Joiners and fitters cut floorboards, skirting and studs to length on site, at set angles. They need a corded sliding mitre saw that one person can carry from the van, stand on a bench and rely on to repeat an angle. It works daily, under cover, in wood dust. The cutting line must stay in view, the blade must be covered whenever the head is up, and it must stop soon after the switch is released. Chips go to a bag or hose with a 30 mm rubber cuff.

The maker is a power-tool firm with machining, moulding, press and assembly shops. It buys from foundries, forges, extruders, sinterers, spring makers, heat treaters, platers, and motor and electronics suppliers.

| Item | Target or limit |
|---|---|
| Volume | 20,000 a year |
| Blade | 255 mm, 30 mm bore, rated 6,000 rpm |
| Speed without load | 4,500 to 5,500 rpm |
| Supply | 230 V, 50 Hz, 1,600 to 2,000 W |
| Square cut | at least 70 high × 300 wide |
| Cut at 45° bevel | at least 30 high × 300 wide |
| Mitre | at least 45° each way; usual angles repeat within 0.1 mm per 100 mm |
| Bevel | 0 to 45°, to the left |
| Lowering the head | 10 to 60 N at the handle; rises by itself |
| Loads | 100 N down on the handle; 200 N anywhere on the table |
| Long boards | carried over at least 700 mm |
| Bench | 700 mm deep |
| Packed size | 1,000 × 900 × 450 mm |
| Mass | at most 20 kg |
| Safety | EN 62841-3-9, double insulated |
| Works cost | at most €140 |

**Design reasoning**

## What the cuts ask of the slide

The lowered blade reaches 10.6 mm below the table top. There it is 2 × √(127.5² − 116.9²) = 102 mm long, so a 300 mm board needs at least 198 mm of stroke. I take 245 mm. The cut then runs from 14 mm behind the fence to 333 mm in front of it.

The worst hand load is 100 N on the handle with the slide full out, 680 mm ahead of the front bearing: 68 Nm. The rails are 25 mm tubes with a 2.5 mm wall. If one rail took it all, the stress would be 68,000 × 12.5 / 11,320 = 75 MPa.

## Where the rails go and which way the head leans

| Choice | Taken | Alternative, and why it loses |
|---|---|---|
| Slide | Two rails travel with the head through a fixed block behind the fence | Fixed rails with a moving carriage: they must stand 245 + 93 mm ahead of their support and stay over the work. Rails under the table: the block is 49 mm high, the table's underside 40 mm above the bench |
| Bevel | Left only, motor on the right | Both ways: the motor reaches 192 mm to the right and 101 mm above the table, so at 45° right its end would be (192 − 101) × 0.707 = 64 mm below the table top |
| Motor | Universal, one gear stage | Induction: at most 3,000 rpm on 50 Hz, and heavy |
| Bevel lock | Short lever at the back, straight on the clamp stud | Front lever: needs a rod past the chip trough and mitre lock, which costs parts |

The bevel axis lies in the table top along the kerf, so the blade stays in its slot at every angle. At 45° the left end of the hinge bracket passes 35 mm above the table. That sets the bevel cut, and the left fence is cut down to 30 mm there.

## Turning the table and repeating an angle

The turntable runs on a steel ring, which keeps its aluminium track off the base's. A shoulder bolt and a spring washer hold it down. An M8 rod, screwed in from the front grip, presses on the base's drum and locks any angle.

For the usual angles a sprung lever drops into one of nine notches at 160 mm radius. The target allows 0.16 mm of play there. The lever is 2.66 mm thick in a milled 2.75 mm guide: 0.09 mm, or 0.06 per 100. Nose and notch are wedges, so they seat without play. The pivot's 14 − 13.92 = 0.08 mm can add 0.05.

With 200 N at the end of the table's arm, the saw wants to tip over its front feet: 200 × 225 mm = 45 Nm, against 162 N × 180 mm = 29 Nm of its own weight if that lies over the mitre axis, and less with the head forward. A support screw under the arm therefore runs down to the bench. A rod loop props the back when the head is pushed to the rear. Bent loops at the sides carry long boards, and a sliding support on each holds a length stop.

## Lifting the head and covering the blade

A torsion spring round the hinge lifts the head. Its wire is 5.9 mm, its mean diameter 39 mm, with 11.35 turns, which gives 206,000 × 5.9⁴ / (64 × 39 × 11.35) = 8.8 Nm per radian. Wound 96° when raised and 150° when lowered, it gives 14.8 and 23.0 Nm. The stress at the bottom is 32 × 23,000 / (π × 5.9³) = 1,140 MPa.

Plain drawn wire of this size takes only about 1,050 MPa. Wound 82° to suit that, the spring would leave an estimated 7 N at the handle in mid stroke, 3 N short of the limit. The wire is therefore oil-tempered silicon-chrome steel: its strength is about 1,700 MPa, and 70% of that is 1,190 MPa. That is a static limit: with the coil's curvature (× 1.14) each cut swings the wire from about 830 to 1,300 MPa, so its fatigue life must be worked out before release. The further 14° add 8.8 × 0.244 = 2.1 Nm over the whole stroke, or 2.1 / 0.42 = 5 N at the handle.

A slotted link from the bracket turns the lower guard open as the head drops. The slot lets the work or a hand open it further. The guard is clear, to show the line. An 8 mm pin locks the head down for carrying.

## Getting the drive above a 70 mm board

The motor runs at 29,000 rpm. A 9-tooth pinion on a 52-tooth gear gives 29,000 × 9 / 52 = 5,020 rpm. The full 1,800 W at that speed would be 1,800 / 526 = 3.4 Nm, so the tooth force is only about 3.4 / 0.0277 = 123 N. The flanks see 190 × 2.36 × √(123 × 1.17 / (12 × 9.6)) = 500 MPa, where case-hardened steel bears about 1,300, so module 1 will do. Module 1.25 would make the gear 14 mm larger and take 7 mm off the height. The gear case ends 81 mm above the table.

## Materials and making at 20,000 a year

| Pieces | Material and process | What it asks |
|---|---|---|
| Base, turntable, fence, bevel arm, hinge bracket, rail cap, head, bearing cover | A380, die cast, machined, powder coated | Walls about 3.5 mm, draft, 0.4 mm stock on running faces |
| Handles, housing, knobs, supports, dust port | PA6-GF30, injection moulded; flame-retardant around the wiring | Even walls about 2.5 mm, cored bosses |
| Lower guard | Clear polycarbonate, moulded | A slide for the channel |
| Link, guard plate, detent lever, pointers | Sheet steel, stamped | Holes well in from the edges |
| Rails | C45 tube, induction hardened, ground, hard chromed | Tapered ends; hard, because balls run on them |
| Spindle, gear | 16MnCr5, case hardened | Ground seats, reliefs |
| Loops, springs | Bent rod, wound wire; silicon-chrome for the head spring | One bend radius per loop |

The cost limit also decides on shared pieces: one pivot bolt for mitre and bevel, one small spring in four places, one thumb knob in four.

## Bought parts and order of assembly

Bought: motor with brake winding, two-pole switch, four linear bearings, spindle bearings, blade, cord and fasteners.

1. Lay the ring on the base and fit the rear loop. Bolt on the complete turntable from below, then add lock rod, fence and side supports.
2. Fit the bevel arm with its bearings. Pass the rails, pinned in the hinge bracket, through it and close them with the rear cap.
3. Build the head on its own: gearing, motor, handle, blade, guard, spring.
4. Lower the head into the bracket with the spring held wound, slide in the hinge shaft, and fit link and clamp.

## Check against the brief

| Target | Verdict |
|---|---|
| Volume | Not shown: dies, moulds and press tools suit the castings, plastics and most sheet pieces, but machining and assembly hours must be worked out |
| Blade, speed | Met: 255 × 30 mm; 5,020 rpm |
| Supply | Met: 230 V, 1,800 W |
| Square cut | Met: 81 mm under the gear case, 333 mm reach |
| Bevel cut | Met: 35 mm under the bracket, 333 mm reach |
| Mitre range | Met: 52° each way; at full bevel only 45° to the right, where the bracket nears the fence |
| Mitre repeat | Missed on paper: 0.06 per 100 from the lever and 0.05 from the pivot make 0.11; the cast notches add their own error. Guide or pivot must fit closer, then be tested |
| Bevel | Met: 0 to 45° left, adjustable stops |
| Lowering force | Not sure: by estimate 7 + 5 = 12 N in mid stroke, 13 + 5 = 18 N at the bottom, but a spring 5% weak loses 0.05 × 18.9 / 0.42 = 2.3 N. Weigh the head, then set the winding. It should rise by itself; to be tested |
| Loads | To be tested; 100 N on the handle is estimated to press the blade about 3 mm deeper |
| Long boards | Met: about 770 mm over the side loops |
| Bench | Met for what stands on it: about 650 mm from rear loop to support screw. With the head pushed back the rails reach 320 mm behind the loop, so the bench needs free room behind it; the buyer has yet to say if there is any |
| Packed size | Met: about 910 × 780 × 390 mm, slide forward, head down |
| Mass | To be weighed; estimate 16.5 kg |
| Safety, stopping time | To be tested |
| Blade cover | As drawn, hood and guard enclose the teeth when the head is up; the gaps need the standard's probe |
| Chips, dust | Cuff met: the port is 30 mm outside. Chip flow and life in dust to be tested |
| Cost | Not costed; a priced parts list is due before release. Served by the shared pieces, one-way bevel and rear lock |

Weak spots still open: the short bevel lever needs a firm pull, about 100 N by estimate, and should be longer. The length stops stand 74 mm in front of the fence, so narrower boards miss them until they reach nearer to it.

design.py (build123d, millimetres) builds the pieces and their assembly, and ends with product, the parts list, where each made piece names the folder of its shop programs. Its other words: bodies: what moves as one, the first standing still; joins: how the copies of a body hold; joints: a tree, each at 0 in the pose drawn; stops: copies that meet at the end of a range; loops: pins that close a linkage; couples: gears, screws, belts and cables; springs: their two ends; cables: drawn only; order: each copy with the way it comes from, and how far; show: about six seconds of the product at work; carries: the load of its use; yearly: how many are made in a year; spec: the ratings, loads, sizes and flows of such a product. Part 1 of 4:

FILE: design.py
"""Sliding compound mitre saw: 230 V, 1800 W, blade 255 x 30, 5000 rpm; cuts 78 x 330 square and 42 x 280 at 45 degrees of bevel."""
from collections import namedtuple
from functools import cache
from math import acos, atan, atan2, cos, degrees, pi, radians, sin, tan

from build123d import *


MITRE, MITRE_MAX, BEVEL_MAX = -22.5, 52, 45
LIFT, PLUNGE = 52, 53.8
DETENTS = (-45, -30, -22.5, -15, 0, 15, 22.5, 30, 45)
WALL, SKIN, STOCK = 3.5, 2.5, 0.4  # die castings, mouldings, machining stock
TIGHT, CUP_FIT, SNUG = 0.04, 0.03, 0.02  # press fits, seat of the needle bearing, seats of the ball bearings

# Base: x to the front, origin under the table's pivot
TOP, SILL, DECK, DISC_R = 85, 10, 39, 135
DRUM_R, DRUM_TOP, RING_T = 118, 64, 0.76  # the table runs on this drum
APRON_R, APRON_X, NOTCH_R, NOTCH_TOP = 168, 182, 160, 45
FOOT_X, FOOT_Y, FOOT_TOP = 162, 207, 21
SIDE_Y = 222
SIDE_TABLE = [(-42, 110), (-30, SIDE_Y, 8), (104, SIDE_Y, 8), (110, 199, 4), (20, 110)]
LEG = [(182, 188, 8), (182, 225, 8), (141, 225, 6), (135, 213), (0, 211), (0, 60), (84, 60), (82, 140, 20)]
LEG_RIDGE = [(150, 201), (10, 205), (10, 80), (76, 80), (76, 146)]
ROD_D, BEND_R = 7.938, 12
WING_X, WING_Z, WING_Y, WING_W, WING_RIB = (-3, 73), 63, 269, 34, 176
STAY_Y, STAY_Z, STAY_RIB = 36, 20, -96
FENCE_Y, FENCE_FOOT, FENCE_TOP, FENCE_BACK, ARCH_R = 215, 100, 140, -29, 92
FENCE_LOW = 115  # the rails pass over this part of the left face in a bevel cut
FENCE_BOLTS = [(-15, s * y) for s in (-1, 1) for y in (156, 197)]
SOCKET_X, SOCKET_Y, SOCKET_FLOOR, SOCKET_TOP, THUMB_Z = -13, 176, 92, 117, 105
POST_D, POST_L, CLAMP_REACH, CLAMP_SWING, CLAMP_Z, PAD_Z = 12.7, 92, 76, 143, 146, 58

# Turntable and carriage: x along the kerf
SKIRT, ARM_END, ARM_W = 40, 405, 34
KERF_X, KERF_W, INSERT_T, TROUGH = (-40, 374), 21, 3, 68
INSERT_SCREWS = [(x, s * 16.5) for x in (-28, 95, 230, 364) for s in (-1, 1)]
DUST_HOLES, DUST_D = [(x, -7) for x in (195, 330)], 7  # chips fall out of the trough
PIVOT_D, PIVOT_L, PIVOT_Z, PIVOT_BOSS = 14, 17, 50, 14
WAVE_GAP = 1.2  # fitted height of the spring washer DIN 137 A 14: 0.8 flat, 2.4 free
LOCK_Z, LOCK_NUT_X, GRIP_X = 60, 393.5, 426
STRAP_X, STRAP_Y, STRAP_Z = 124.5, 9, LOCK_Z - 4.2  # guide of the lock rod
LEVER_Y, LEVER_T, LEVER_PIVOT, LEVER_TOP, LEVER_SPRING, LEVER_SWING = 24, 2.66, (270, 58.5), 64, 215, 3
NOSE_Z, NOSE_W, WEDGE, GUIDE_W, GUIDE_TOP = DECK + 1.5, 1.9, 10, 2.75, 57.5  # the detent's nose wedges in its notch and runs in a milled guide
ARM_ROOF, PROP_AT, PROP_Z, POINTER_L = 78, (354, -18), 22, 16
BEVEL_X, BEVEL_R, STUD_R, NUT_D, NUT_L = -192, 44, 28, 15.875, 58
STUD_Y, STUD_Z = -STUD_R * sin(radians(BEVEL_MAX / 2)), TOP + STUD_R * cos(radians(BEVEL_MAX / 2))
RAIL_D, RAIL_Y, RAIL_Z, RAIL_X, RAIL_PIN = 25, 45, 203, (-480, -78), -89
RAIL_GROUND, LEAD_IN = RAIL_D - 0.03, (0.25, 2)  # 25 h6 once chromed; depth and length of the taper on rails and hinge shaft
BLOCK_X, BUSH_D, BUSH_L, WIPER_T = (-337, -244), 35, 40, 3
CAP_X, BRACKET_X, BRACKET_R = -458, (-114, -72), 16.5
HINGE_X, HINGE_Z, SHAFT_D, EAR_R, EARS_Y = -95, 243, 17, 23, (-56, 79)
ANCHOR, LINK_Y, LINK_T, SHOULDER_L, SHOULDER_THREAD = (-149, 268), -42.3, 2.66, 3.2, 13
LATCH_AT, LATCH_D, LATCH_L, SHELF_Z = (-56, 230), 8, 28, 240  # lock-down pin and down stop
GUIDE_AT, GUIDE_Y = (-122, 258), (67, 75.5)

# Head: origin on the hinge, x toward the blade, y = 0 in the blade
SPINDLE_X, SPINDLE_Z, BLADE_D, BLADE_T, BLADE_BORE = 260, -33, 255, 1.8, 30
HOOD_R, HOOD_W, HOOD_EDGE, ARM_TOP = 139, 22, -45, 26
FORK_IN, FORK_OUT, THRUST_R = (-18.3, 57.8), (-24.5, 64), 15
EYE_D, EYE_L, EYE_FLANGE, END_PLAY = 19, 8, (25, 1), 0.08  # flanged bushes of the hinge
PORT_AT, PORT_SLOPE, PORT_D = (33, 54), 35, 30
MODULE, HELIX, PINION_TEETH, GEAR_TEETH, SHIFT, BACKLASH = 1, 20, 9, 52, 0.4, 0.08  # helical, in a case packed with grease
FACE_MODULE = MODULE / cos(radians(HELIX))
CENTRES = FACE_MODULE * (PINION_TEETH + GEAR_TEETH) / 2
MOTOR_Z = SPINDLE_Z + CENTRES
COVER_Y, GEAR_Y, HUB_END, CASE_Y, MOTOR_Y, LOCK_Y = 20, (24, 36), 47.5, 50.5, 64, 42.5  # gear case
REGISTER_D, BEARING_D, NEEDLE_D, SPIGOT_D, HUB_R = 60, 35, 14, 24, 22
PIN_D, PIN_GUIDE, PIN_TRAVEL, PIN_SPRING, CLIP_T = 6, 14, 7, 16, 0.7  # spindle lock
PLATE_T, PLATE_SCREWS = 1.9, [(327, -27), (184, 3)]
GUARD_AT, GUARD_STUD, ROLLER_AT = (266, -5), (289, 2), (132, -67)
GUARD_CENTRE, GUARD_R, GUARD_W, CAP_Y, CAP_T = (259, -20), 152.5, 31.5, -37.6, 1.21
SEAT_R, SEAT_H, GUARD_FLOAT, ARBOR_R = 13, 5.3, 0.3, 12.5  # the guard's hub runs between the plate's raised seat and the cap, and carries the spring
GUARD_OPEN_R, RIM_END = 92, -57.5  # the far wall covers the teeth down to this radius; the rim ends short of the walls
HANDLE_Y, OPENING_Y, BACK_Z = (36, 108, 191), (62, 162), 90
HANDLE_Z, SEAM_Z, CARRY_Y, CARRY_Z, CARRY_X = 52, 69, 52, 106, (205, 320)
HANDLE_PADS, PAD_FROM = (197, 323), 36
HANDLE_MOUNTS = [(x, y) for x in HANDLE_PADS for y in (48.5, 58.5)]
HANDLE_SCREWS = [(190, 92), (286, 92), (326, 175), (414, 175), (414, 52)]
TAIL_X, GRIP_IN, TRIGGER_Y, TRIGGER_TRAVEL, CLAMP_X = 172, 395, sum(OPENING_Y) / 2, 5, 222
DEPTH_AT, HEEL_X, HEEL_GAP = (41, 70.5), (45.5, 49.3), 0.3  # a fixed heel backs the depth screw up
BUMPER_X, BUMPER_Z, BUMPER_BOSS = (106, 128), -38, HOOD_W + 4
BUMPER_AT = (sum(BUMPER_X) / 2, BUMPER_Z)

X, Y, Z = Vector(1, 0, 0), Vector(0, 1, 0), Vector(0, 0, 1)
CUT = Mode.SUBTRACT
PITCH = {3: 0.5, 4: 0.7, 5: 0.8, 6: 1, 8: 1.25, 10: 1.5, 12: 1}
Hole = namedtuple("Hole", "at way d depth kind cored", defaults=("drill", False))  # kind: drill, tap, ream or bore


# ---------------------------------------------------------------- sketches and features

def polar(r, angle, about=(0, 0)):
    return about[0] + r * cos(radians(angle)), about[1] + r * sin(radians(angle))


def outline(points):
    """A polygon; a third number rounds that corner."""
    turn = sum(p[0] * q[1] - q[0] * p[1] for p, q in zip(points, points[1:] + points[:1]))
    face = Face(Wire.make_polygon([p[:2] for p in points][::1 if turn > 0 else -1]))
    for x, y, r in (p for p in points if len(p) > 2):
        face = face.fillet_2d(r, [face.vertices().sort_by_distance((x, y, 0))[0]])
    return face


def rect(x0, x1, y0, y1, *r):
    return outline([(x0, y0, *r), (x1, y0, *r), (x1, y1, *r), (x0, y1, *r)])


def disc(r, at=(0, 0)):
    return Face(Wire.make_circle(r, Plane((*at, 0))))


def bar(p, q, width):
    a = degrees(atan2(q[1] - p[1], q[0] - p[0]))
    return outline([polar(width / 2, a + turn, end) for end, turn in ((p, 90), (p, -90), (q, -90), (q, 90))])


def sector(r0, r1, a0, a1, at=(0, 0)):
    inner, outer = ([polar(r, a, at) for a in (a0, (a0 + a1) / 2, a1)] for r in (r0, r1))
    return Face(Wire([Edge.make_line(inner[0], outer[0]), Edge.make_three_point_arc(*outer),
                      Edge.make_line(outer[2], inner[2]), Edge.make_three_point_arc(*inner[::-1])]))


def hexagon(flats):
    return outline([polar(flats / 2 / cos(pi / 6), 60 * k) for k in range(6)])


def inset(face, by):
    return Face(face.face().outer_wire().offset_2d(-by, Kind.INTERSECTION)) if by else face


def prism(axis, sketch, a, b, draft=1, edge=0):
    """The sketch (y, z along X; x, z along Y; x, y along Z) from a to b, narrowing toward b, where its edge is rounded."""
    plane = {X: Plane.YZ.offset(a), Y: Plane.XZ.offset(-a), Z: Plane.XY.offset(a)}[axis]
    way, solids = axis * (b - a), []
    for face in sketch.faces():
        solid = Solid.extrude(plane * face, way)
        if draft:
            sides = [f for f in solid.faces() if abs(f.normal_at().dot(axis)) < 0.5]
            solid = solid.draft(sides, Plane(plane.origin, z_dir=way), draft)
        if edge:
            solid = solid.fillet(edge, solid.faces().sort_by(Axis((0, 0, 0), way))[-1].edges())
        solids.append(solid)
    return solids[0] if len(solids) == 1 else Compound(solids)


def pad(*sizes, **options):
    add(prism(*sizes, **options))


def pocket(*sizes, **options):
    add(prism(*sizes, **options), mode=CUT)


def across(axis, sketch):
    """The sketch right through the piece, to trim it with."""
    return prism(axis, sketch, -600, 600, 0)


def peg(at, way, d, length, draft=0):
    plane = Plane(at, z_dir=way)
    return Solid.make_cone(d / 2, d / 2 - length * tan(radians(draft)), length, plane) if draft else Solid.make_cylinder(d / 2, length, plane)


def turned(profile):
    """A body round Z from its (r, z) outline."""
    return Solid.revolve(Plane.XZ * outline(profile), 360, Axis.Z)


def pilot(hole):
    return hole.d - PITCH[hole.d] if hole.kind == "tap" else hole.d


def blank_r(d):
    """The radius on which a thread is rolled."""
    return round((d - 0.65 * PITCH[d]) / 2, 2)


def core_pin(hole):
    return peg(hole.at, hole.way, pilot(hole) - 2 * STOCK, hole.depth, min(2, degrees(atan(1 / hole.depth))))


def holes(table, cast=False):
    """The finished holes, or in the raw casting the cored ones."""
    if cast:
        tools = [core_pin(h) for h in table if h.cored]
    else:
        tools = [peg(h.at, h.way, h.d, h.depth) for h in table]
        tools += [peg(h.at, h.way, pilot(h), h.depth + 2 * PITCH[h.d]) for h in table if h.kind == "tap"]
    if tools:
        add(tools, mode=CUT)


def flipped(points, sx=1, sy=1):
    return [(sx * p[0], sy * p[1], *p[2:]) for p in points]


# ---------------------------------------------------------------- base

BASE_HOLES = [
    Hole((0, 0, PIVOT_Z), -Z, PIVOT_D, PIVOT_L + 1, "ream", True),
    *[Hole((x, y, TOP + 1), -Z, 6, 17, "tap", True) for x, y in FENCE_BOLTS],
    *[Hole((x, s * (SIDE_Y + 3), WING_Z), -s * Y, 8.1, 54.5) for x in WING_X for s in (-1, 1)],
    *[Hole((-38, s * WING_RIB, WING_Z), X, 5, 33, "tap") for s in (-1, 1)],
    *[Hole((-136, s * STAY_Y, STAY_Z), X, 8.1, 48) for s in (-1, 1)],
    *[Hole((STAY_RIB, s * STAY_Y, 4), Z, 5, 14, "tap") for s in (-1, 1)],
]
FOOT_ROOF, RING_LAND = 14, 105.7


def base_body(w, stock=0):
    """The outside of the base, or with a wall w the room under it."""
    with BuildPart() as body:
        for s in (-1, 1):
            pad(Z, inset(outline(flipped(SIDE_TABLE, 1, s)), w), TOP - w, SILL - w, -3)
            if stock:
                pad(Z, outline(flipped(SIDE_TABLE, 1, s)), TOP, TOP + stock, 3)
        pocket(Z, disc(DISC_R + 3.5 + w), DECK - w, TOP + 1, -0.8)
        pad(Z, disc(DISC_R + 0.5 - w), SILL - w, DECK - w)
        pad(Z, (disc(APRON_R - w) & rect(45 + w, 200, -200, 200)) + rect(100, APRON_X - w, -58 + w, 58 - w), SILL - w, DECK - w)
        pad(Z, disc(DRUM_R - w), DRUM_TOP - w, DECK - 6, -1)
        if stock:
            pad(Z, disc(DRUM_R) - disc(RING_LAND - 1), DRUM_TOP, DRUM_TOP + stock)
        for sx, sy in ((-1, -1), (-1, 1), (1, -1), (1, 1)):
            pad(Z, inset(outline(flipped(LEG, sx, sy)), w), SILL - w, FOOT_TOP - w, 4, 0 if w else 2)
            pad(Z, inset(outline(flipped(LEG_RIDGE, sx, sy)), w / 2), FOOT_TOP - 1 - w, 33 - w, 35)
        pocket(Z, disc(16 + w), DRUM_TOP + 1, PIVOT_Z - 0.8 - w, 5)
    return body.part


@cache
def make_base(cast=False):
    stock = STOCK * cast
    with BuildPart() as base:
        add(base_body(0, stock))
        add(base_body(WALL), mode=CUT)
        roof = DRUM_TOP - 2
        pad(Z, disc(PIVOT_BOSS), PIVOT_Z - 2, PIVOT_Z - PIVOT_L + WAVE_GAP - stock)  # pivot boss
        for a in range(0, 360, 60):  # ribs
            pad(Z, bar(polar(16.5, a + 30), polar(DRUM_R - 2, a + 30), 3.5), roof, 40, 1.5)
        pad(Z, disc(RING_LAND) - disc(102), roof, DRUM_TOP + 0.7, 0)  # centres the friction ring
        pad(Z, sector(NOTCH_R - 3, NOTCH_R + 3, -47, 63), DECK - 1, NOTCH_TOP, 3)
        floor = NOSE_W / 2 - tan(radians(WEDGE)) + 0.005  # half the notch, 1 under the nose
        for a in DETENTS:
            add(Rot(0, 0, a) * prism(Z, rect(150, 170, LEVER_Y - floor, LEVER_Y + floor), NOSE_Z - 1, NOTCH_TOP + 1, -WEDGE), mode=CUT)
        for s in (-1, 1):
            pad(Z, outline(flipped([(-34.3, WING_RIB - 4), (81.7, WING_RIB - 4), (89.7, WING_RIB + 4), (-34.3, WING_RIB + 4)], 1, s)), TOP - 2, WING_Z - 9)  # guides the wing loop
            pad(Z, rect(STAY_RIB - 4.5, STAY_RIB + 4.5, s * STAY_Y - 8, s * STAY_Y + 8), roof, 6, 0.7)  # holds the rear loop
            pad(Z, rect(-40.5, -33, s * 196 - 3, s * 196 + 3, 2.5), FOOT_TOP - 1, 67, 1, 1.5)
            pad(Z, rect(-135, -128.5, s * STAY_Y - 7, s * STAY_Y + 7, 2.5), SILL, STAY_Z + 8, 1, 2)
            pocket(Z, rect(12, 76, s * 190 - 0.6, s * 190 + 0.6), TOP + 1, TOP - 0.5, 0)
            pocket(Z, disc(11, (25, s * 168)) - disc(9.5, (25, s * 168)), TOP + 1, TOP - 0.5, 0)
            for x in (-FOOT_X, FOOT_X):
                foot = rect(x - 18.5, x + 18.5, s * FOOT_Y - 16.5, s * FOOT_Y + 16.5, 7)
                pad(Z, foot, FOOT_TOP - 3, 0)
                pad(Z, rect(x * 0.72, x * 0.9, s * 208, s * 211.8), FOOT_TOP - 3, 3)
                pocket(Z, inset(foot, WALL), -1, FOOT_ROOF, 2)
                pocket(Z, disc(12, (x, s * FOOT_Y)), FOOT_TOP + 1, FOOT_TOP - 3.5, 5)
                pocket(Z, disc(5, (x, s * FOOT_Y)), FOOT_TOP, FOOT_ROOF - 1, 3)  # bench bolt M8
        for at in FENCE_BOLTS:
            pad(Z, disc(6, at), TOP - 2, TOP - 17, 2)
        holes(BASE_HOLES, cast)
    return base.part


RING_R = (106, DRUM_R - 1)


@cache
def make_friction_ring():
    with BuildPart() as ring:
        pad(Z, disc(RING_R[1]) - disc(RING_R[0]), 0, RING_T, 0)
    return ring.part


SCALE_T, TICK = 0.61, 0.2
MITRE_SCALE, MITRE_SPAN = (138, 153), 54
MITRE_TICKS = [(polar(149 if a % 5 else 151.5, a), polar(144, a)) for a in range(-50, 51)]
BEVEL_SCALE = (13, 56)  # width, length in the flat
BEVEL_TICKS = [(8 + radians(a) * (BEVEL_R + SCALE_T / 2), 5 if a % 15 else 8) for a in range(0, BEVEL_MAX + 1, 5)]


@cache
def make_mitre_scale():
    with BuildPart() as scale_:
        pad(Z, sector(*MITRE_SCALE, -MITRE_SPAN, MITRE_SPAN), 0, SCALE_T, 0)
        add([prism(Z, bar(p, q, TICK), SCALE_T - 0.3, 1, 0) for p, q in MITRE_TICKS], mode=CUT)
    return scale_.part


@cache
def make_bevel_scale():
    """Rolled about X; it starts on +Z and runs toward -Y."""
    angle = lambda run: 90 + degrees(run / (BEVEL_R + SCALE_T / 2))
    with BuildPart() as scale_:
        pad(X, sector(BEVEL_R, BEVEL_R + SCALE_T, 90, angle(BEVEL_SCALE[1])), 0, BEVEL_SCALE[0], 0)
        add([prism(X, bar(polar(BEVEL_R + 0.3, angle(run)), polar(BEVEL_R + 1, angle(run)), TICK), BEVEL_SCALE[0] - 1 - length, BEVEL_SCALE[0] - 1, 0) for run, length in BEVEL_TICKS], mode=CUT)
    return scale_.part


POINTER, POINTER_T = [(-4.5, 4.5, 4), (4.5, 4.5, 4), (4.5, -6, 2), (0, -POINTER_L - 1.2, 0.8), (-4.5, -6, 2)], 0.91


@cache
def make_pointer():
    with BuildPart() as pointer:
        pad(Z, outline(POINTER) - disc(2.2), 0, POINTER_T, 0)
    return pointer.part


# ---------------------------------------------------------------- fence, clamp, wings

FENCE_SOLE, FENCE_CAST = TOP + 0.5, 1.4  # the sole clears the turntable; the cast face is milled to x = 0
FENCE_HOLES = [
    *[Hole((x, y, FENCE_FOOT + 1), -Z, 7.8, 17, "drill", True) for x, y in FENCE_BOLTS],  # room to square the fence to the blade
    *[Hole((SOCKET_X, s * SOCKET_Y, SOCKET_TOP), -Z, POST_D + 0.2, SOCKET_TOP - SOCKET_FLOOR, "drill", True) for s in (-1, 1)],
    *[Hole((-32, s * SOCKET_Y, THUMB_Z), X, 6, 16, "tap") for s in (-1, 1)],
    *[Hole((1, s * y, 107), -X, 5.5, 9) for s in (-1, 1) for y in (88, 138)],
]


@cache
def make_fence(cast=False):
    plan = rect(FENCE_BACK, FENCE_CAST, -FENCE_Y, FENCE_Y, 2) + (disc(ARCH_R) & rect(-200, -10, -200, 200))
    room = rect(FENCE_BACK + WALL, -5.6, -FENCE_Y + WALL, FENCE_Y - WALL) + (disc(ARCH_R - WALL) & rect(-200, -10, -200, 200))
    room -= [disc(9.5, (SOCKET_X, s * SOCKET_Y)) + rect(SOCKET_X, 0, s * SOCKET_Y - 8, s * SOCKET_Y + 8) + rect(-30, SOCKET_X, s * SOCKET_Y - 2, s * SOCKET_Y + 2) for s in (-1, 1)]
    funnel = Pos(-8, 0, 0) * turned([(0, 80), (43.4, 80), (43.7, 88), (59, 97.5), (0, 97.5)])
    with BuildPart() as fence:
        pad(Z, plan, FENCE_SOLE, FENCE_FOOT, 1)
        chamfer(fence.faces().sort_by(Axis.Z)[-1].edges().filter_by(lambda e: e.center().X < -20 and e.length > 100 and e.geom_type == GeomType.CIRCLE), 2)
        pocket(Z, disc(40, (-8, 0)), TOP, TOP + 5, -2)
        pocket(Z, disc(40.18, (-8, 0)), TOP + 5, FENCE_FOOT + 1, -58)
        wall = prism(Z, rect(-5.5, FENCE_CAST, -FENCE_Y + 0.5, FENCE_Y - 0.5), FENCE_SOLE, FENCE_TOP + 1, 1)
        add(wall & across(X, outline([(-216, 80), (-216, FENCE_TOP, 6), (-204, FENCE_TOP, 5), (-183, FENCE_LOW, 6), (-55, FENCE_LOW, 5), (-30, 92), (-29, 80)])))
        add(wall & across(X, outline([(15, 80), (18, FENCE_TOP - 3, 8), (203, FENCE_TOP + 0.5, 8), (216, 130, 6), (216, 80)])))
        for y, top in ((-212, 128), (-115, 113), (64, 122), (115, 122), (212, 128)):  # gussets
            add(prism(Z, rect(-27, -2, y - 1.8, y + 1.8), FENCE_FOOT - 2, top, 1) & across(Y, outline([(-27, 97), (0, 97), (0, top + 4)])))
        for s in (-1, 1):
            pad(Z, disc(10, (SOCKET_X, s * SOCKET_Y)) + rect(SOCKET_X, -2, s * SOCKET_Y - 8, s * SOCKET_Y + 8), FENCE_FOOT - 2, SOCKET_TOP)
            pad(Z, rect(-31, -20, s * SOCKET_Y - 4.8, s * SOCKET_Y + 4.8, 1.5), FENCE_SOLE, THUMB_Z + 6, 1, 1)
        add(prism(Z, room, TOP, FENCE_FOOT - WALL, 2) - funnel, mode=CUT)
        for at in FENCE_BOLTS:
            pad(Z, disc(7.5, at), FENCE_FOOT - 2, TOP, 2)
        if not cast:
            pocket(Z, rect(0, 5, -300, 300), 0, 200, 0)
        holes(FENCE_HOLES, cast)
    return fence.part


CLAMP_H, CLAMP_RISE = 20, 10  # the arm rides high on its hub, so the post can end below the motor
CLAMP_TOP = CLAMP_RISE + CLAMP_H
CLAMP_HOLES = [Hole((0, 0, 0), Z, POST_D + 0.2, CLAMP_TOP, "drill", True), Hole((CLAMP_REACH, 0, CLAMP_RISE), Z, 8, CLAMP_H + 3, "tap", True),
               Hole((0, 17, CLAMP_H / 2), -Y, 6, 14, "tap")]


@cache
def make_clamp_arm(cast=False):
    hub = disc(10.5) + rect(-4.8, 4.8, 0, 16)
    with BuildPart() as arm:
        pad(Z, hub + rect(0, CLAMP_REACH, -7, 7) + disc(8, (CLAMP_REACH, 0)), CLAMP_RISE, CLAMP_TOP)
        pad(Z, hub, CLAMP_RISE, 0)
        pocket(Z, rect(11.5, CLAMP_REACH - 8.5, -4, 4, 2), CLAMP_RISE, CLAMP_TOP - 3, 2)
        holes(CLAMP_HOLES, cast)
    return arm.part


@cache
def make_tube(d, wall, length):
    with BuildPart() as tube:
        pad(Z, disc(d / 2) - disc(d / 2 - wall) if wall else disc(d / 2), 0, length, 0)
    return tube.part


PAD_HUB, PAD_RECESS = 6.5, 3  # the pad swivels on the screw's pin, between a washer and a clip

CLAMP_SCREW_L, DOG_D, DOG_L = 116, 5, 6.8
KNOB_NECK, KNOB_FLATS, KNOB_HEAD, THUMB_KNOB, CLAMP_KNOB = 5, 10, 4, (6, 14), (2 * blank_r(8), 15)  # shank, radius

@cache
def make_clamp_pad():
    with BuildPart() as foot:
        add(turned([(6.3, 0), (23, 0), (22.9, 2.5, 1), (9, 3.5, 1), (8.6, PAD_HUB, 1), (DOG_D / 2 + 0.2, PAD_HUB), (DOG_D / 2 + 0.25, PAD_RECESS), (6.2, PAD_RECESS)]))
    return foot.part


@cache
def make_clamp_screw():
    """The head bears on z = 0."""
    end, r = -CLAMP_SCREW_L - DOG_L, blank_r(8)
    with BuildPart() as screw_:
        add(turned([(0, end), (DOG_D / 2, end), (DOG_D / 2, -CLAMP_SCREW_L), (4, -CLAMP_SCREW_L), (4, -KNOB_NECK - 2), (r, -KNOB_NECK - 2), (r, 0), (0, 0)]))
        pad(Z, hexagon(KNOB_FLATS), 0, KNOB_HEAD, 0)
    return screw_.part


@cache
def make_knob(d, r):
    """A star knob, moulded over the hexagon head of a screw, which bears on z = 0."""
    notches = [polar(1.13 * r, 36 + 72 * k) for k in range(5)]
    star = disc(r) - [disc(0.36 * r, p) for p in notches]
    star = star.face().fillet_2d(2, star.vertices())
    lobes = disc(r - 2.2) - disc(0.58 * KNOB_FLATS + 1.8) - [disc(0.36 * r + 2.2, p) + bar((0, 0), p, 2.5) for p in notches]
    with BuildPart() as knob:
        pad(Z, star, 0, 9, 2, 1.2)
        pad(Z, disc(KNOB_FLATS / 2 + 1.5), 0, -KNOB_NECK, 3)
        pocket(Z, hexagon(KNOB_FLATS), 0, KNOB_HEAD, 0)
        pocket(Z, disc(d / 2), -KNOB_NECK, 0, 0)
        pocket(Z, disc(5), 9, KNOB_HEAD + SKIN, 10)
        pocket(Z, lobes, 9, 2.5, 1.5)
    return knob.part


WING_MID, STOP_X, NUT_X = WING_W / 2, 85, -17
STOP_PEGS, PEG_D, PEG_L = [(-1, s * 7.5) for s in (-1, 1)], 8.1, 10.5  # the length stop pulls out for wide boards
WING_PROFILE = [(-57, TOP), (-57, 81), (-34, 70), (-21, 69), (-21, 55, 2), (76.5, 55, 6), (97, 81), (97, TOP)]


def wing_holes(side):
    return [Hole((-22, side * WING_MID, WING_Z), X, 6.4, 17), *[Hole((STOP_X + x, side * WING_MID + y, TOP), -Z, PEG_D + 0.4, PEG_L + 0.5) for x, y in STOP_PEGS]]


@cache
def make_wing(side, cast=False):
    """y = 0 is the face toward the base."""
    roof, floor = TOP - SKIN, 55 + SKIN
    room = Compound([outline(cell) for cell in (
        [(-50, roof), (-50, 80), (-33, 72.5), (-13, 71), (-8, 68.5), (-4, 70.5), (-4, roof)], [(-2, roof), (-2, 70), (4, 66), (4, floor), (34, floor), (34, roof)],
        [(36, roof), (36, floor), (66, floor), (66, 66), (71, 70), (75.5, 69), (75.5, roof)],
        [(77.6, roof), (77.6, 77), (90.7, 77), (94, 81.2), (94, roof)], [(79.4, 74.6), (79.4, 62.8), (88.8, 74.6)])])
    with BuildPart() as wing:
        pad(Y, outline(WING_PROFILE), 0, side * WING_W, 0.5)
        pad(Y, outline([(-10, 83), (28, 66), (66, 70), (68, 83)]), side * (WING_W - 1), side * (WING_W + 2.5), 40)
        pocket(Y, room, 0, side * (WING_W - SKIN), 0.6)
        pocket(Y, rect(NUT_X - 0.15, NUT_X + 5.7, WING_Z - 5.2, WING_Z + 5.2), 0, side * (WING_W - SKIN), 0.5)  # takes the nut
        for x in WING_X:
            pocket(Y, disc(4.35, (x, WING_Z)), 0, side * (WING_W + 3), 0.5)
        pocket(Y, rect(-24.5, -23.5, TOP - 0.5, TOP + 1), side * 10, side * (WING_W + 1), 0)  # mark
        holes(wing_holes(side), cast)
    return wing.part


@cache
def make_length_stop():
    with BuildPart() as stop:
        pad(Z, rect(-11, 10, -15, 15, 2), 0, 48)
        pocket(Z, rect(-7.8, 20, -11.6, 11.6, 1), 3, 50, -0.6)
        add(across(Y, outline([(11, 9), (11, 50), (-4, 50)])), mode=CUT)
        for at in STOP_PEGS:
            pad(Z, disc(PEG_D / 2, at), 0, -PEG_L, 0.6, 1)
            pocket(Z, disc(2, at), 3, 2.5 - PEG_L, 1)
    return stop.part


Bent = namedtuple("Bent", "d start heading toward moves")  # moves: ("FEED", l), ("TURN", a), ("BEND", a, r[, pitch, free])


def loop_moves(leg, rise, slope, width):
    """A U whose closed end is cranked by slope until it has risen so far."""
    ramp = (rise - BEND_R * (1 - cos(radians(slope)))) / sin(radians(slope)) - BEND_R
    crank, corner = [("FEED", leg), ("BEND", slope, BEND_R), ("FEED", ramp)], ("BEND", 90, BEND_R)
    return [*crank, ("TURN", 90), corner, ("FEED", width - 2 * BEND_R), corner, ("TURN", -90), *crank[::-1]]


def walk(wire):
    """The stretches of a bent wire: (move, start, heading, toward, end)."""
    p, t, n = Vector(wire.start), Vector(wire.heading), Vector(wire.toward)
    for move in wire.moves:
        before = (move, p, t, n)
        if move[0] == "FEED":
            p += t * move[1]
        elif move[0] == "TURN":
            n = n.rotate(Axis((0, 0, 0), t), move[1])
        else:
            axis, centre = Axis((0, 0, 0), t.cross(n)), p + n * move[2]
            t, n = t.rotate(axis, move[1]), n.rotate(axis, move[1])
            p = centre - n * move[2] + axis.direction * (move[3] * move[1] / 360 if len(move) > 3 else 0)
        yield *before, p


def make_wire(wire):
    with BuildPart() as bent:
        for move, p, t, n, end in walk(wire):
            if move[0] == "FEED":
                add(peg(p, t, wire.d, move[1]))
            elif move[0] == "BEND" and len(move) > 3:
                r, half, (low, high) = move[2], wire.d / 2 + 0.02, sorted((0, move[3] * move[1] / 360))
                add(Plane(p + n * r, z_dir=t.cross(n)) * prism(Z, disc(r + half) - disc(r - half), low - half, high + half, 0))
            elif move[0] == "BEND":
                add(Solid.revolve(Plane(p, z_dir=t) * disc(wire.d / 2), move[1], Axis(p + n * move[2], t.cross(n))))
    return bent.part


WING_SPAN = WING_X[1] - WING_X[0]
WING_LOOP = Bent(ROD_D, (-WING_SPAN / 2, 171, 0), Y, Z, loop_moves(189, TOP - WING_Z - ROD_D / 2, 40, WING_SPAN))
REAR_LOOP = Bent(ROD_D, (-88, STAY_Y, 0), -X, -Z, loop_moves(138, STAY_Z - ROD_D / 2, 30, 2 * STAY_Y))


@cache
def make_wing_loop():
    return make_wire(WING_LOOP)


@cache
def make_rear_loop():
    return make_wire(REAR_LOOP)


# ---------------------------------------------------------------- turntable

BOSS_SOLE = 49
TABLE_SOLE = [(-250, BOSS_SOLE), (-176, BOSS_SOLE), (-174.5, SKIRT), (136, SKIRT), (150, 46.5), (450, 56.5)]
POINTER_AT = (140, -ARM_W, DECK + 2 + POINTER_L)
BEVEL_CAST, FACED_X, TRACK_R = BEVEL_X - STOCK, -110, (109.5, 114)  # the top is milled in front of FACED_X
BEVEL_HOLES = [Hole((BEVEL_CAST, 0, TOP), X, 10, 18, "tap", True), Hole((BEVEL_CAST, STUD_Y, STUD_Z), X, 10, 20, "tap", True)]
PROP_THREAD = Hole((*PROP_AT, SKIRT), Z, 8, 29, "tap", True)
TABLE_HOLES = [
    *BEVEL_HOLES,
    Hole((0, 0, PIVOT_Z - STOCK), Z, 10, 15.4, "tap", True),
    *[Hole((x, y, TOP - INSERT_T), -Z, 3, 9, "tap") for x, y in INSERT_SCREWS],
    Hole((ARM_END + 1, 0, LOCK_Z), -X, 8.4, 18),
    PROP_THREAD,
    *[Hole((STRAP_X, s * STRAP_Y, STRAP_Z), Z, 4, 8, "tap") for s in (-1, 1)],
    Hole((LEVER_PIVOT[0], ARM_W + 1, LEVER_PIVOT[1]), -Y, 5, 21),
    Hole((POINTER_AT[0], -ARM_W - 1, POINTER_AT[2]), Y, 4, 11, "tap"),
]


def bevel_section(r):
    """A round back on upright flanks."""
    return (disc(r, (0, TOP)) & rect(-60, 60, TOP + r * sin(radians(2)), 200)) + outline(
        [(s * r * cos(radians(2)), TOP + r * sin(radians(2))) for s in (-1, 1)] + [(s * (r + 1.9), SKIRT - 10) for s in (1, -1)])


def bevel_pockets():
    """The bevel boss is cored from behind, between a hub, a stud boss and ribs."""
    stud = lambda r, width: bar((0, TOP), polar(r, 90 + BEVEL_MAX / 2, (0, TOP)), width)
    bosses = [disc(9, (0, TOP)), disc(8, (STUD_Y, STUD_Z)), rect(-50, 50, TOP - 1.5, TOP + 1.5), rect(-1.5, 1.5, 30, TOP), stud(STUD_R, 4)]
    wide, deep = (inset(bevel_section(r) & rect(-60, 60, BOSS_SOLE, 200), WALL) - bosses for r in (BEVEL_R, BEVEL_R - 5))
    deep -= bar((STUD_Y, STUD_Z), polar(50, 90 + BEVEL_MAX / 2, (0, TOP)), 11)
    return prism(X, wide, BEVEL_CAST, BEVEL_X + 12, 1.5) + prism(X, deep, BEVEL_CAST, BEVEL_X + 21, 1.5)


def lever_slot():
    return prism(Z, rect(ARM_END - 8, ARM_END + 2, LEVER_Y - 2.2, LEVER_Y + 2.2), SKIRT, 75, 1)


def table_body(w):
    """The outside of the turntable, or with a wall w the room under it."""
    with BuildPart() as body:
        pad(Z, disc(DISC_R - w), SKIRT - w, TOP - w - 1 if w else TOP + STOCK, 2.5)
        pad(Z, rect(0, ARM_END - w, -ARM_W + w, ARM_W - w), SKIRT - w, ARM_ROOF if w else TOP + STOCK, 1)
        front = outline([(BEVEL_X + 25 * bool(w), SKIRT - w), (-112 - w, SKIRT - w), (-121 - w, 130, 1), (BEVEL_X + 26 * bool(w), 130)])
        add(across(X, bevel_section(BEVEL_R - 5 - w)) & across(Y, front))
    return body.part


@cache
def make_turntable(cast=False):
    stock = STOCK * cast
    with BuildPart() as table:
        add(table_body(0))
        add(across(X, bevel_section(BEVEL_R)) & across(Y, outline([(BEVEL_X - stock, BOSS_SOLE), (-176, BOSS_SOLE), (-177.5, 130), (BEVEL_X - stock, 130)])))
        add(table_body(WALL), mode=CUT)
        for a in (-55, -20, 20, 55):  # ribs along the boss
            add(prism(Z, rect(-178, -132, BEVEL_R * 0.85 * sin(radians(a)) - 2, BEVEL_R * 0.85 * sin(radians(a)) + 2), TOP + 37 * cos(radians(a)), TOP + 41.5 * cos(radians(a)), 3))
        roof, x0, x1 = TOP - 3, *KERF_X
        pad(Z, disc(TRACK_R[1]) - disc(TRACK_R[0]), roof, DRUM_TOP + RING_T - stock, 1.5)  # runs on the friction ring
        for a in (45, 90, 135, 225, 270, 315):  # ribs
            pad(Z, bar(polar(20, a), polar(112, a), 3), roof, TROUGH, 1.5)
        pad(Z, rect(x0 - 4, 135, -KERF_W - 4, KERF_W + 4, 10), roof, ARM_ROOF + 0.2, 3)
        pad(Z, rect(x0 + 4, x1 - 4, -15.8, 15.8, 6), ARM_ROOF + 1, TROUGH - 2.6, 2)  # trough under the kerf
        pad(Z, disc(9), TROUGH - 1, PIVOT_Z - stock, 1.5)
        for at in INSERT_SCREWS:
            pad(Z, disc(3.6, at), ARM_ROOF + 1, 71, 2)
        pad(Z, disc(7.5, PROP_AT), ARM_ROOF + 1, SKIRT, 1)
        pad(Z, rect(LOCK_NUT_X - 3.3, ARM_END - 1.5, -9.5, 9.5), ARM_ROOF + 1, 53, 0.6)  # cage of the lock nut
        pocket(Z, rect(LOCK_NUT_X - 0.4, LOCK_NUT_X + 6.88, -6.58, 6.58), 52, ARM_ROOF - 1, 0.5)
        pad(Z, rect(STRAP_X - 4.2, STRAP_X + 4.2, -STRAP_Y - 4.2, STRAP_Y + 4.2, 3), TROUGH - 1, STRAP_Z, 1)  # holds the lock rod's tip
        pocket(Z, rect(STRAP_X - 5, STRAP_X + 5, -4.2, 4.2), STRAP_Z, LOCK_Z + 4.2, 0.6)
        pad(Z, rect(NOTCH_R - 3, NOTCH_R + 1.5, 13, ARM_W - 1.5), ARM_ROOF + 1, NOTCH_TOP + 2.2, 0.6)  # guides the detent lever's nose
        for y0, y1 in ((18.6, LEVER_Y - 1.5), (LEVER_Y + 1.5, ARM_W - 1.5)):  # cheeks of the detent lever
            pad(Z, rect(LEVER_PIVOT[0] - 6, LEVER_PIVOT[0] + 6, y0, y1), ARM_ROOF + 1, 52, 0.5)
        pad(Z, rect(178, 182, 15, ARM_W - 1.5), ARM_ROOF + 1, LEVER_TOP + 92 * tan(radians(LEVER_SWING)), 1)  # its stop
        pad(Z, rect(POINTER_AT[0] - 4.5, POINTER_AT[0] + 4.5, -ARM_W + 1.5, -26), ARM_ROOF + 1, 50, 1)
        add(across(Y, outline([*TABLE_SOLE, (450, 20), (-250, 20)])) - peg((*PROP_AT, 0), Z, 16, 60), mode=CUT)
        add(across(Y, outline([(ARM_END - 12, TOP), (ARM_END + 1, TOP - 7), (ARM_END + 1, TOP + 1), (ARM_END - 12, TOP + 1)])), mode=CUT)
        add(lever_slot(), mode=CUT)
        pocket(Z, disc(4.5, (LEVER_SPRING, LEVER_Y)), ARM_ROOF, LEVER_TOP + PIN_SPRING, 3)  # seat of the detent spring
        pocket(Z, rect(x0 - 0.3, x1 + 0.3, -KERF_W - 0.3, KERF_W + 0.3, 6), TOP - INSERT_T, TOP + 1, -2)
        pocket(Z, rect(x0 + 7, x1 - 7, -12.8, 12.8, 3), TOP, TROUGH, 2)
        pocket(Z, Compound([disc(DUST_D / 2, at) for at in DUST_HOLES]), TROUGH, TROUGH - 3, 2)
        pocket(Z, rect(PROP_AT[0] - 4.5, PROP_AT[0] + 4.5, -KERF_W + 0.5, 0), TOP - 1, 71, 2)  # cores the support's boss
        for s in (-1, 1):
            pocket(Z, sector(72, 81, *sorted((s * 33, s * 100))), TOP + 1, TOP - 1.5, 10)
        pocket(Z, sector(ARCH_R, DISC_R + 2, 139, 221) - rect(-200, FACED_X, -41, 41), TOP + 1, TOP - 1.5, 0)
        if not cast:
            pocket(Z, rect(FACED_X, 500, -200, 200), TOP, TOP + 1, 0)
            pocket(Z, rect(NOTCH_R - 4, NOTCH_R + 3, LEVER_Y - GUIDE_W / 2, LEVER_Y + GUIDE_W / 2), NOTCH_TOP + 2, GUIDE_TOP, 0)
        add(bevel_pockets(), mode=CUT)
        holes(TABLE_HOLES, cast)
    return table.part


@cache
def make_kerf_insert():
    with BuildPart() as insert:
        pad(Z, rect(*KERF_X, -KERF_W, KERF_W, 6) - rect(KERF_X[0] + 10, KERF_X[1] - 14, -7, 7, 2), 0, INSERT_T - 0.2, 2)
        add([Pos(*at) * turned([(0, -1), (1.7, -1), (1.7, 0.94), (3.76, INSERT_T), (0, INSERT_T)]) for at in INSERT_SCREWS], mode=CUT)
    return insert.part


STRAP, STRAP_T, STRAP_HOLES = [(sx * 5, sy * (STRAP_Y + 5), 4) for sx, sy in ((-1, -1), (1, -1), (1, 1), (-1, 1))], 1.52, [(4.4, (0, s * STRAP_Y)) for s in (-1, 1)]


@cache
def make_rod_strap():
    with BuildPart() as strap:
        pad(Z, outline(STRAP) - [disc(d / 2, at) for d, at in STRAP_HOLES], 0, STRAP_T, 0)
    return strap.part


PIVOT_HEAD, PIVOT_FLATS, PIVOT_THREAD = 7, 19, 13


@cache
def make_pivot_bolt():
    """The shoulder seats on z = 0."""
    with BuildPart() as bolt:
        add(turned([(0, -PIVOT_THREAD), (5, -PIVOT_THREAD), (5, -1.5), (blank_r(10), -1.5), (blank_r(10), 0), (PIVOT_D / 2 - 0.04, 0), (PIVOT_D / 2 - 0.04, PIVOT_L), (0, PIVOT_L)]))
        pad(Z, hexagon(PIVOT_FLATS), PIVOT_L, PIVOT_L + PIVOT_HEAD, 0)
    return bolt.part


GRIP_L, GRIP_HUB = 117, 20
GRIP_HOLES = [Hole((0, 0, 0), Z, 8, GRIP_HUB + 3, "tap", True)]


@cache
def make_lock_grip(cast=False):
    with BuildPart() as grip:
        add(turned([(0, 0), (7.5, 0), (8.3, 20, 20), (17.5, 40, 15), (19.85, GRIP_L - 22), (20, GRIP_L - 8), (19.3, GRIP_L, 1), (16.8, GRIP_L), (15, 42), (5.4, GRIP_HUB), (0, GRIP_HUB)]))
        for a in range(0, 360, 45):  # flutes
            add(Rot(0, 0, a) * Pos(22.6, 0, 36) * Rot(0, 1.9, 0) * peg((0, 0, 0), Z, 12, 70, 0.2), mode=CUT)
        holes(GRIP_HOLES, cast)
    return grip.part


TANG, PAD_PIN = (414, 432, 82), (423, 76)
LEVER_HOLES = [(5.15, LEVER_PIVOT), (3, PAD_PIN)]
DETENT_LEVER = [(152, NOSE_Z, 1.5), (168, NOSE_Z, 1.5), (184, 53, 4), (LEVER_PIVOT[0], 51, 40), (TANG[1], 62, 5), (TANG[1], TANG[2], 1.5), (TANG[0], TANG[2], 1.5),
                (TANG[0], 69, 2), (LEVER_PIVOT[0] - 5, LEVER_TOP + 2, 40), (LEVER_SPRING + 12, LEVER_TOP, 40), (LEVER_SPRING + 2.7, LEVER_TOP), (LEVER_SPRING + 2.7, LEVER_TOP + 5, 1.5),
                (LEVER_SPRING - 2.7, LEVER_TOP + 5, 1.5), (LEVER_SPRING - 2.7, LEVER_TOP), (175, LEVER_TOP, 4), (164, 51, 2), (152, 51, 2)]


@cache
def make_detent_lever():
    with BuildPart() as lever:
        pad(Z, outline(DETENT_LEVER) - [disc(d / 2, at) for d, at in LEVER_HOLES], 0, LEVER_T, 0)
        for s in (-1, 1):
            flank = [(NOSE_Z + run, LEVER_T / 2 + s * (NOSE_W / 2 + run * tan(radians(WEDGE)))) for run in (-1, 4)]
            add(across(X, outline([*flank, (NOSE_Z - 1, flank[1][1])])), mode=CUT)
    return lever.part


THUMB_SOLE, THUMB_HOLES = 71.5, [Hole((PAD_PIN[0], 13, PAD_PIN[1]), -Y, 3, 18)]


@cache
def make_thumb_pad(cast=False):
    plan = rect(407, 440, -12, 12, 8)
    with BuildPart() as thumb:
        pad(Z, plan, THUMB_SOLE, TANG[2] + SKIN, 5, 6)
        pocket(Z, inset(plan, SKIN), THUMB_SOLE, TANG[2], 5, 3.5)
        pad(Z, rect(TANG[0] - 2, TANG[1] + 2, -3.4, 3.4), TANG[2] + 1, THUMB_SOLE + 1, 1)
        pocket(Z, rect(*TANG[:2], -LEVER_T / 2 + 0.04, LEVER_T / 2 - 0.04), TANG[2], THUMB_SOLE, -0.55)
        holes(THUMB_HOLES, cast)
    return thumb.part


# ---------------------------------------------------------------- bevel arm and carriage

ARM_BACK = [(BLOCK_X[0], 240), (BLOCK_X[0], 178), (-324, 176), (-323, 166), (-240, 113), (-238, 30)]
ARM_PLATE, STOP_SCREW_X, BLOCK_MID, BEVEL_POINTER_Z = 6, -209, sum(BLOCK_X) / 2, TOP + BEVEL_R + 1.2 + POINTER_L
WIPER_SCREWS = [(s * 14, RAIL_Z + 12) for s in (-1, 1)]
BLOCK_BORES = [Hole((x, s * RAIL_Y, RAIL_Z), way, BUSH_D - SNUG, BUSH_L, "bore", True) for x, way in zip(BLOCK_X, (X, -X)) for s in (-1, 1)]
ARM_HOLES = [
    Hole((BEVEL_X - PIVOT_L, 0, TOP), X, PIVOT_D, PIVOT_L + 1, "ream", True),
    *[Hole((STOP_SCREW_X, s * 45, STUD_Z), -s * Y, 8, 14, "tap") for s in (-1, 1)],
    Hole((BLOCK_MID, RAIL_Y + 28, RAIL_Z), -Y, 6, 14, "tap"),
    *[Hole((x, y, z), way, 4, 9, "tap") for x, way in zip(BLOCK_X, (X, -X)) for y, z in WIPER_SCREWS],
    Hole((BEVEL_X, 0, BEVEL_POINTER_Z), -X, 4, 9, "tap"),
]


def block_section(r):
    return disc(r, (-RAIL_Y, RAIL_Z)) + disc(r, (RAIL_Y, RAIL_Z)) + rect(-RAIL_Y, RAIL_Y, RAIL_Z - 18, RAIL_Z + r - 5)


@cache
def make_bevel_arm(cast=False):
    back, front = BLOCK_X
    trunk = lambda r, top: (disc(r, (0, TOP)) & rect(-60, 60, 0, TOP)) + rect(-r, r, TOP, top)
    stock = STOCK * cast
    side = outline([*ARM_BACK, (BEVEL_X + stock, 30), (BEVEL_X + stock, 137 - 0.8 * stock), (front, 178), (front, 240)])
    room = outline([(-400, 30), (BEVEL_X - ARM_PLATE, 30), (BEVEL_X - ARM_PLATE, 136.5), (front - 4, 176), (front - 4, 240), (-400, 240)])
    hollow = trunk(42, 186) + rect(-31, 31, 180, RAIL_Z + 15.5) - [disc(22, (s * RAIL_Y, RAIL_Z)) for s in (-1, 1)] - [rect(y - 3.6, y + 3.6, z - 4, 240) for y, z in WIPER_SCREWS]
    with BuildPart() as arm:
        add(prism(X, trunk(46, RAIL_Z - 10) + block_section(24.5), back, BEVEL_X + 1, 0.8) & across(Y, side))
        add(prism(X, hollow, back, BEVEL_X, 0.6) & across(Y, room), mode=CUT)
        add(prism(X, rect(-2.5, 2.5, 137, RAIL_Z + 17), BEVEL_X, back, 0.5) & across(Y, side & outline([(-196, 137.5), (-236, 137.5), (-320, 190), (-320, 240), (-246, 240), (-246, 177)])))  # rib
        pad(X, disc(PIVOT_BOSS, (0, TOP)), BEVEL_X - 2, BEVEL_X - PIVOT_L + WAVE_GAP - stock)
        add(prism(X, rect(-4.5, 4.5, 134, BEVEL_POINTER_Z + 5, 3), -215, BEVEL_X + stock) - across(Y, room))  # carries the pointer
        for s in (-1, 1):
            pad(X, rect(s * 35, s * 42.5, STUD_Z - 7, STUD_Z + 7), BEVEL_X - 2, -217)  # carries the stop screw
        pad(X, rect(RAIL_Y + 20, RAIL_Y + 25.3, RAIL_Z - 5, RAIL_Z + 5), back, BLOCK_MID + 9)  # carries the slide lock
        pocket(X, disc(BEVEL_R - 6, (0, TOP)) - rect(-60, 60, 0, BOSS_SOLE + 4), BEVEL_X + 1, BEVEL_X - 0.4, 0)  # the face bears on its rim
        ends = [polar(STUD_R, 90 + s * (BEVEL_MAX / 2 + 3), (0, TOP)) for s in (-1, 1)]
        slot = sector(STUD_R - 5.5, STUD_R + 5.5, 87 - BEVEL_MAX / 2, 93 + BEVEL_MAX / 2, (0, TOP)) + [disc(5.5, p) for p in ends]
        pocket(X, slot, BEVEL_X - ARM_PLATE, BEVEL_X + 1, -2)
        pocket(X, Compound([disc(16, (s * RAIL_Y, RAIL_Z)) for s in (-1, 1)]), back + BUSH_L, front - BUSH_L, 0.6)  # each bearing lies between this land and a wiper
        holes(BLOCK_BORES + ARM_HOLES, cast)
        if cast:
            extrude(arm.faces().sort_by(Axis.X)[0], STOCK)
    return arm.part


@cache
def make_wiper():
    plan = block_section(22.5) - [disc(RAIL_D / 2 + 0.2, (s * RAIL_Y, RAIL_Z)) for s in (-1, 1)] + rect(-25, 25, RAIL_Z, RAIL_Z + 18.5) - rect(-9.5, 9.5, RAIL_Z + 15.7, 240)
    with BuildPart() as wiper:
        pad(Z, plan, 0, WIPER_T, 2)
        add([Pos(*at) * turned([(0, -1), (2.2, -1), (2.2, 0.7), (4.5, WIPER_T), (0, WIPER_T)]) for at in WIPER_SCREWS], mode=CUT)
    return wiper.part


LEVER_HUB, LEVER_PARTING, NUT_FLATS, NUT_SPIGOT = 32, -29, 11, 25
LEVER_BACK = [(LEVER_PARTING, -10), (-31, -24, 40), (-26, -54)]
NUT_HOLES = [Hole((0, 0, -NUT_L), Z, 10, 24, "tap"), Hole((0, 0, NUT_SPIGOT), -Z, 5, 12, "tap")]

@cache
def make_bevel_nut():
    """A long nut; the lever goes on its hexagon in whichever of six places leaves it hanging when tight."""
    with BuildPart() as nut_:
        pad(Z, disc(NUT_D / 2), -NUT_L, 0, 0)
        pad(Z, hexagon(NUT_FLATS), 0, NUT_SPIGOT, 0)
        holes(NUT_HOLES)
    return nut_.part


@cache
def make_bevel_lever():
    """Its hub bears on x = 0."""
    blade = outline([(LEVER_PARTING, 0), *LEVER_BACK, (-18.5, -54), (-18, -44, 1.5), (-22, -42), (-23.5, -24, 20), (-20, -8), (-20, 0)])
    with BuildPart() as lever:
        pad(X, disc(9), LEVER_PARTING, 0, 0.8)
        pad(X, disc(6.5), LEVER_PARTING, -LEVER_HUB, 3)
        add(prism(X, rect(-6, 6, -53, -5, 4), -32, -10, 1.5) & across(Y, blade))
        pocket(X, hexagon(NUT_FLATS + 0.62), 0, -NUT_SPIGOT - 0.3, 0.55)
        pocket(X, disc(2.9), -LEVER_HUB, -NUT_SPIGOT, 1)
    return lever.part


RAIL_L, RAIL_WALL = RAIL_X[1] - RAIL_X[0], 2.5
CAP_FLANGE, CAP_SCREW_X, CLIP_AT = 11, CAP_X - 6.5, (CAP_X - 4.5, 8, RAIL_Z + 14)
# The cap's screw passes through the near wall and bears on the far one
RAIL_HOLES = [Hole((0, 13, RAIL_PIN - RAIL_X[0]), -Y, 6, 27), Hole((-13, 0, CAP_SCREW_X - RAIL_X[0]), X, 5.3, 6)]


def led_in(d, a, b):
    """The outline of a shaft with a taper at each end."""
    deep, long = LEAD_IN
    return [(d / 2 - deep, a), (d / 2, a + long), (d / 2, b - long), (d / 2 - deep, b)]


@cache
def make_rail():
    bore = RAIL_D / 2 - RAIL_WALL
    with BuildPart() as rail:
        add(turned([(bore, 0), *led_in(RAIL_GROUND, 0, RAIL_L), (bore, RAIL_L)]))
        holes(RAIL_HOLES)
    return rail.part


CAP_HOLES = [
    *[Hole((CAP_X, s * RAIL_Y, RAIL_Z), -X, RAIL_D + 0.02, CAP_X - RAIL_X[0], "bore", True) for s in (-1, 1)],
    *[Hole((CAP_SCREW_X, s * RAIL_Y, RAIL_Z - 24), Z, 5, 14, "tap") for s in (-1, 1)],
    Hole(CLIP_AT, -Z, 4, 9, "tap"),
]


@cache
def make_rail_cap(cast=False):
    with BuildPart() as cap:
        pad(X, rect(-RAIL_Y, RAIL_Y, RAIL_Z - 14, RAIL_Z + 14) + [disc(22, (s * RAIL_Y, RAIL_Z)) for s in (-1, 1)], CAP_X, CAP_X - CAP_FLANGE, 1)
        pocket(X, rect(-21, 21, RAIL_Z - 10, RAIL_Z + 10, 3) - rect(CLIP_AT[1] - 4, CLIP_AT[1] + 4, RAIL_Z + 2, 300, 3), CAP_X, CAP_X - CAP_FLANGE + WALL, 3)
        for s in (-1, 1):
            pad(X, disc(17.3, (s * RAIL_Y, RAIL_Z)), CAP_X - 2, RAIL_X[0] - 4, 2, 4)
            pocket(X, disc(19.5, (s * RAIL_Y, RAIL_Z)) - disc(15.5, (s * RAIL_Y, RAIL_Z)), CAP_X, CAP_X - 2, 5)
        holes(CAP_HOLES, cast)
    return cap.part


HINGE, LUG_Y = (HINGE_X, HINGE_Z), LINK_Y - SHOULDER_L
CHEEKS = [y + s * (EYE_FLANGE[1] + END_PLAY / 2) for y, s in zip(FORK_OUT, (-1, 1))]  # milled inner faces of the ears
BRACKET_TOP, LATCH_Y, SHELF_Y = RAIL_Z + BRACKET_R, CHEEKS[1], 76
CHEEK_FOOT, SHAFT_SCREW_Y = BRACKET_TOP + 1, 72
SHELF = [(-76, 221), (-47, 221, 3), (-47, 231), (-43, 236), (-43, SHELF_Z), (-76, SHELF_Z)]  # guides the lock-down pin and meets depth screw and heel
KEEPER_AT = (LATCH_AT[0] + 4.4, LATCH_Y + 13.5, LATCH_AT[1])  # a cross pin in the lock-down pin's waist
BRACKET_SOCKETS = [Hole((BRACKET_X[0], s * RAIL_Y, RAIL_Z), X, RAIL_GROUND - TIGHT + 0.01, RAIL_X[1] - BRACKET_X[0], "bore", True) for s in (-1, 1)]
BRACKET_HOLES = [
    Hole((HINGE_X, SHAFT_SCREW_Y, HINGE_Z + EAR_R), -Z, 5, 17, "tap"),
    Hole((HINGE_X, EARS_Y[0], HINGE_Z), Y, SHAFT_D, EARS_Y[1] - EARS_Y[0], "ream"),
    *[Hole((RAIL_PIN, s * 63, RAIL_Z), -s * Y, 6, 37) for s in (-1, 1)],
    Hole((ANCHOR[0], LUG_Y - SHOULDER_THREAD, ANCHOR[1]), Y, 6, SHOULDER_THREAD + 2.5, "tap", True),
    Hole(Vector(KEEPER_AT) + Z * 8, -Z, 3, 17),
    Hole((LATCH_AT[0], LATCH_Y + LATCH_L, LATCH_AT[1]), -Y, LATCH_D + 0.1, LATCH_L + 1.2, "drill", True),
    Hole((GUIDE_AT[0], GUIDE_Y[1], GUIDE_AT[1]), -Y, 4, GUIDE_Y[1] - GUIDE_Y[0] + 2, "tap"),
]


def bracket_rooms():
    """The gap between the ears, and the rooms in the crossbar, whose rib stands under the head's stop."""
    spread = 45 * tan(radians(0.5))
    hollow = rect(-34, 34, RAIL_Z - 13.3, RAIL_Z + 13.3) + rect(-36, -28, RAIL_Z, RAIL_Z + 15.3) - rect(-22.5, -18.5, 0, 300) - [disc(15.5, (s * RAIL_Y, RAIL_Z)) for s in (-1, 1)]
    return [prism(X, rect(FORK_OUT[0] - 0.6 - spread, FORK_OUT[1] + 0.6 + spread, BRACKET_TOP - spread + 0.17, 300), HINGE_X - 45, -40, 0.5),
            *prism(X, hollow, BRACKET_X[0], BRACKET_X[1] - WALL, 0.7).solids()]
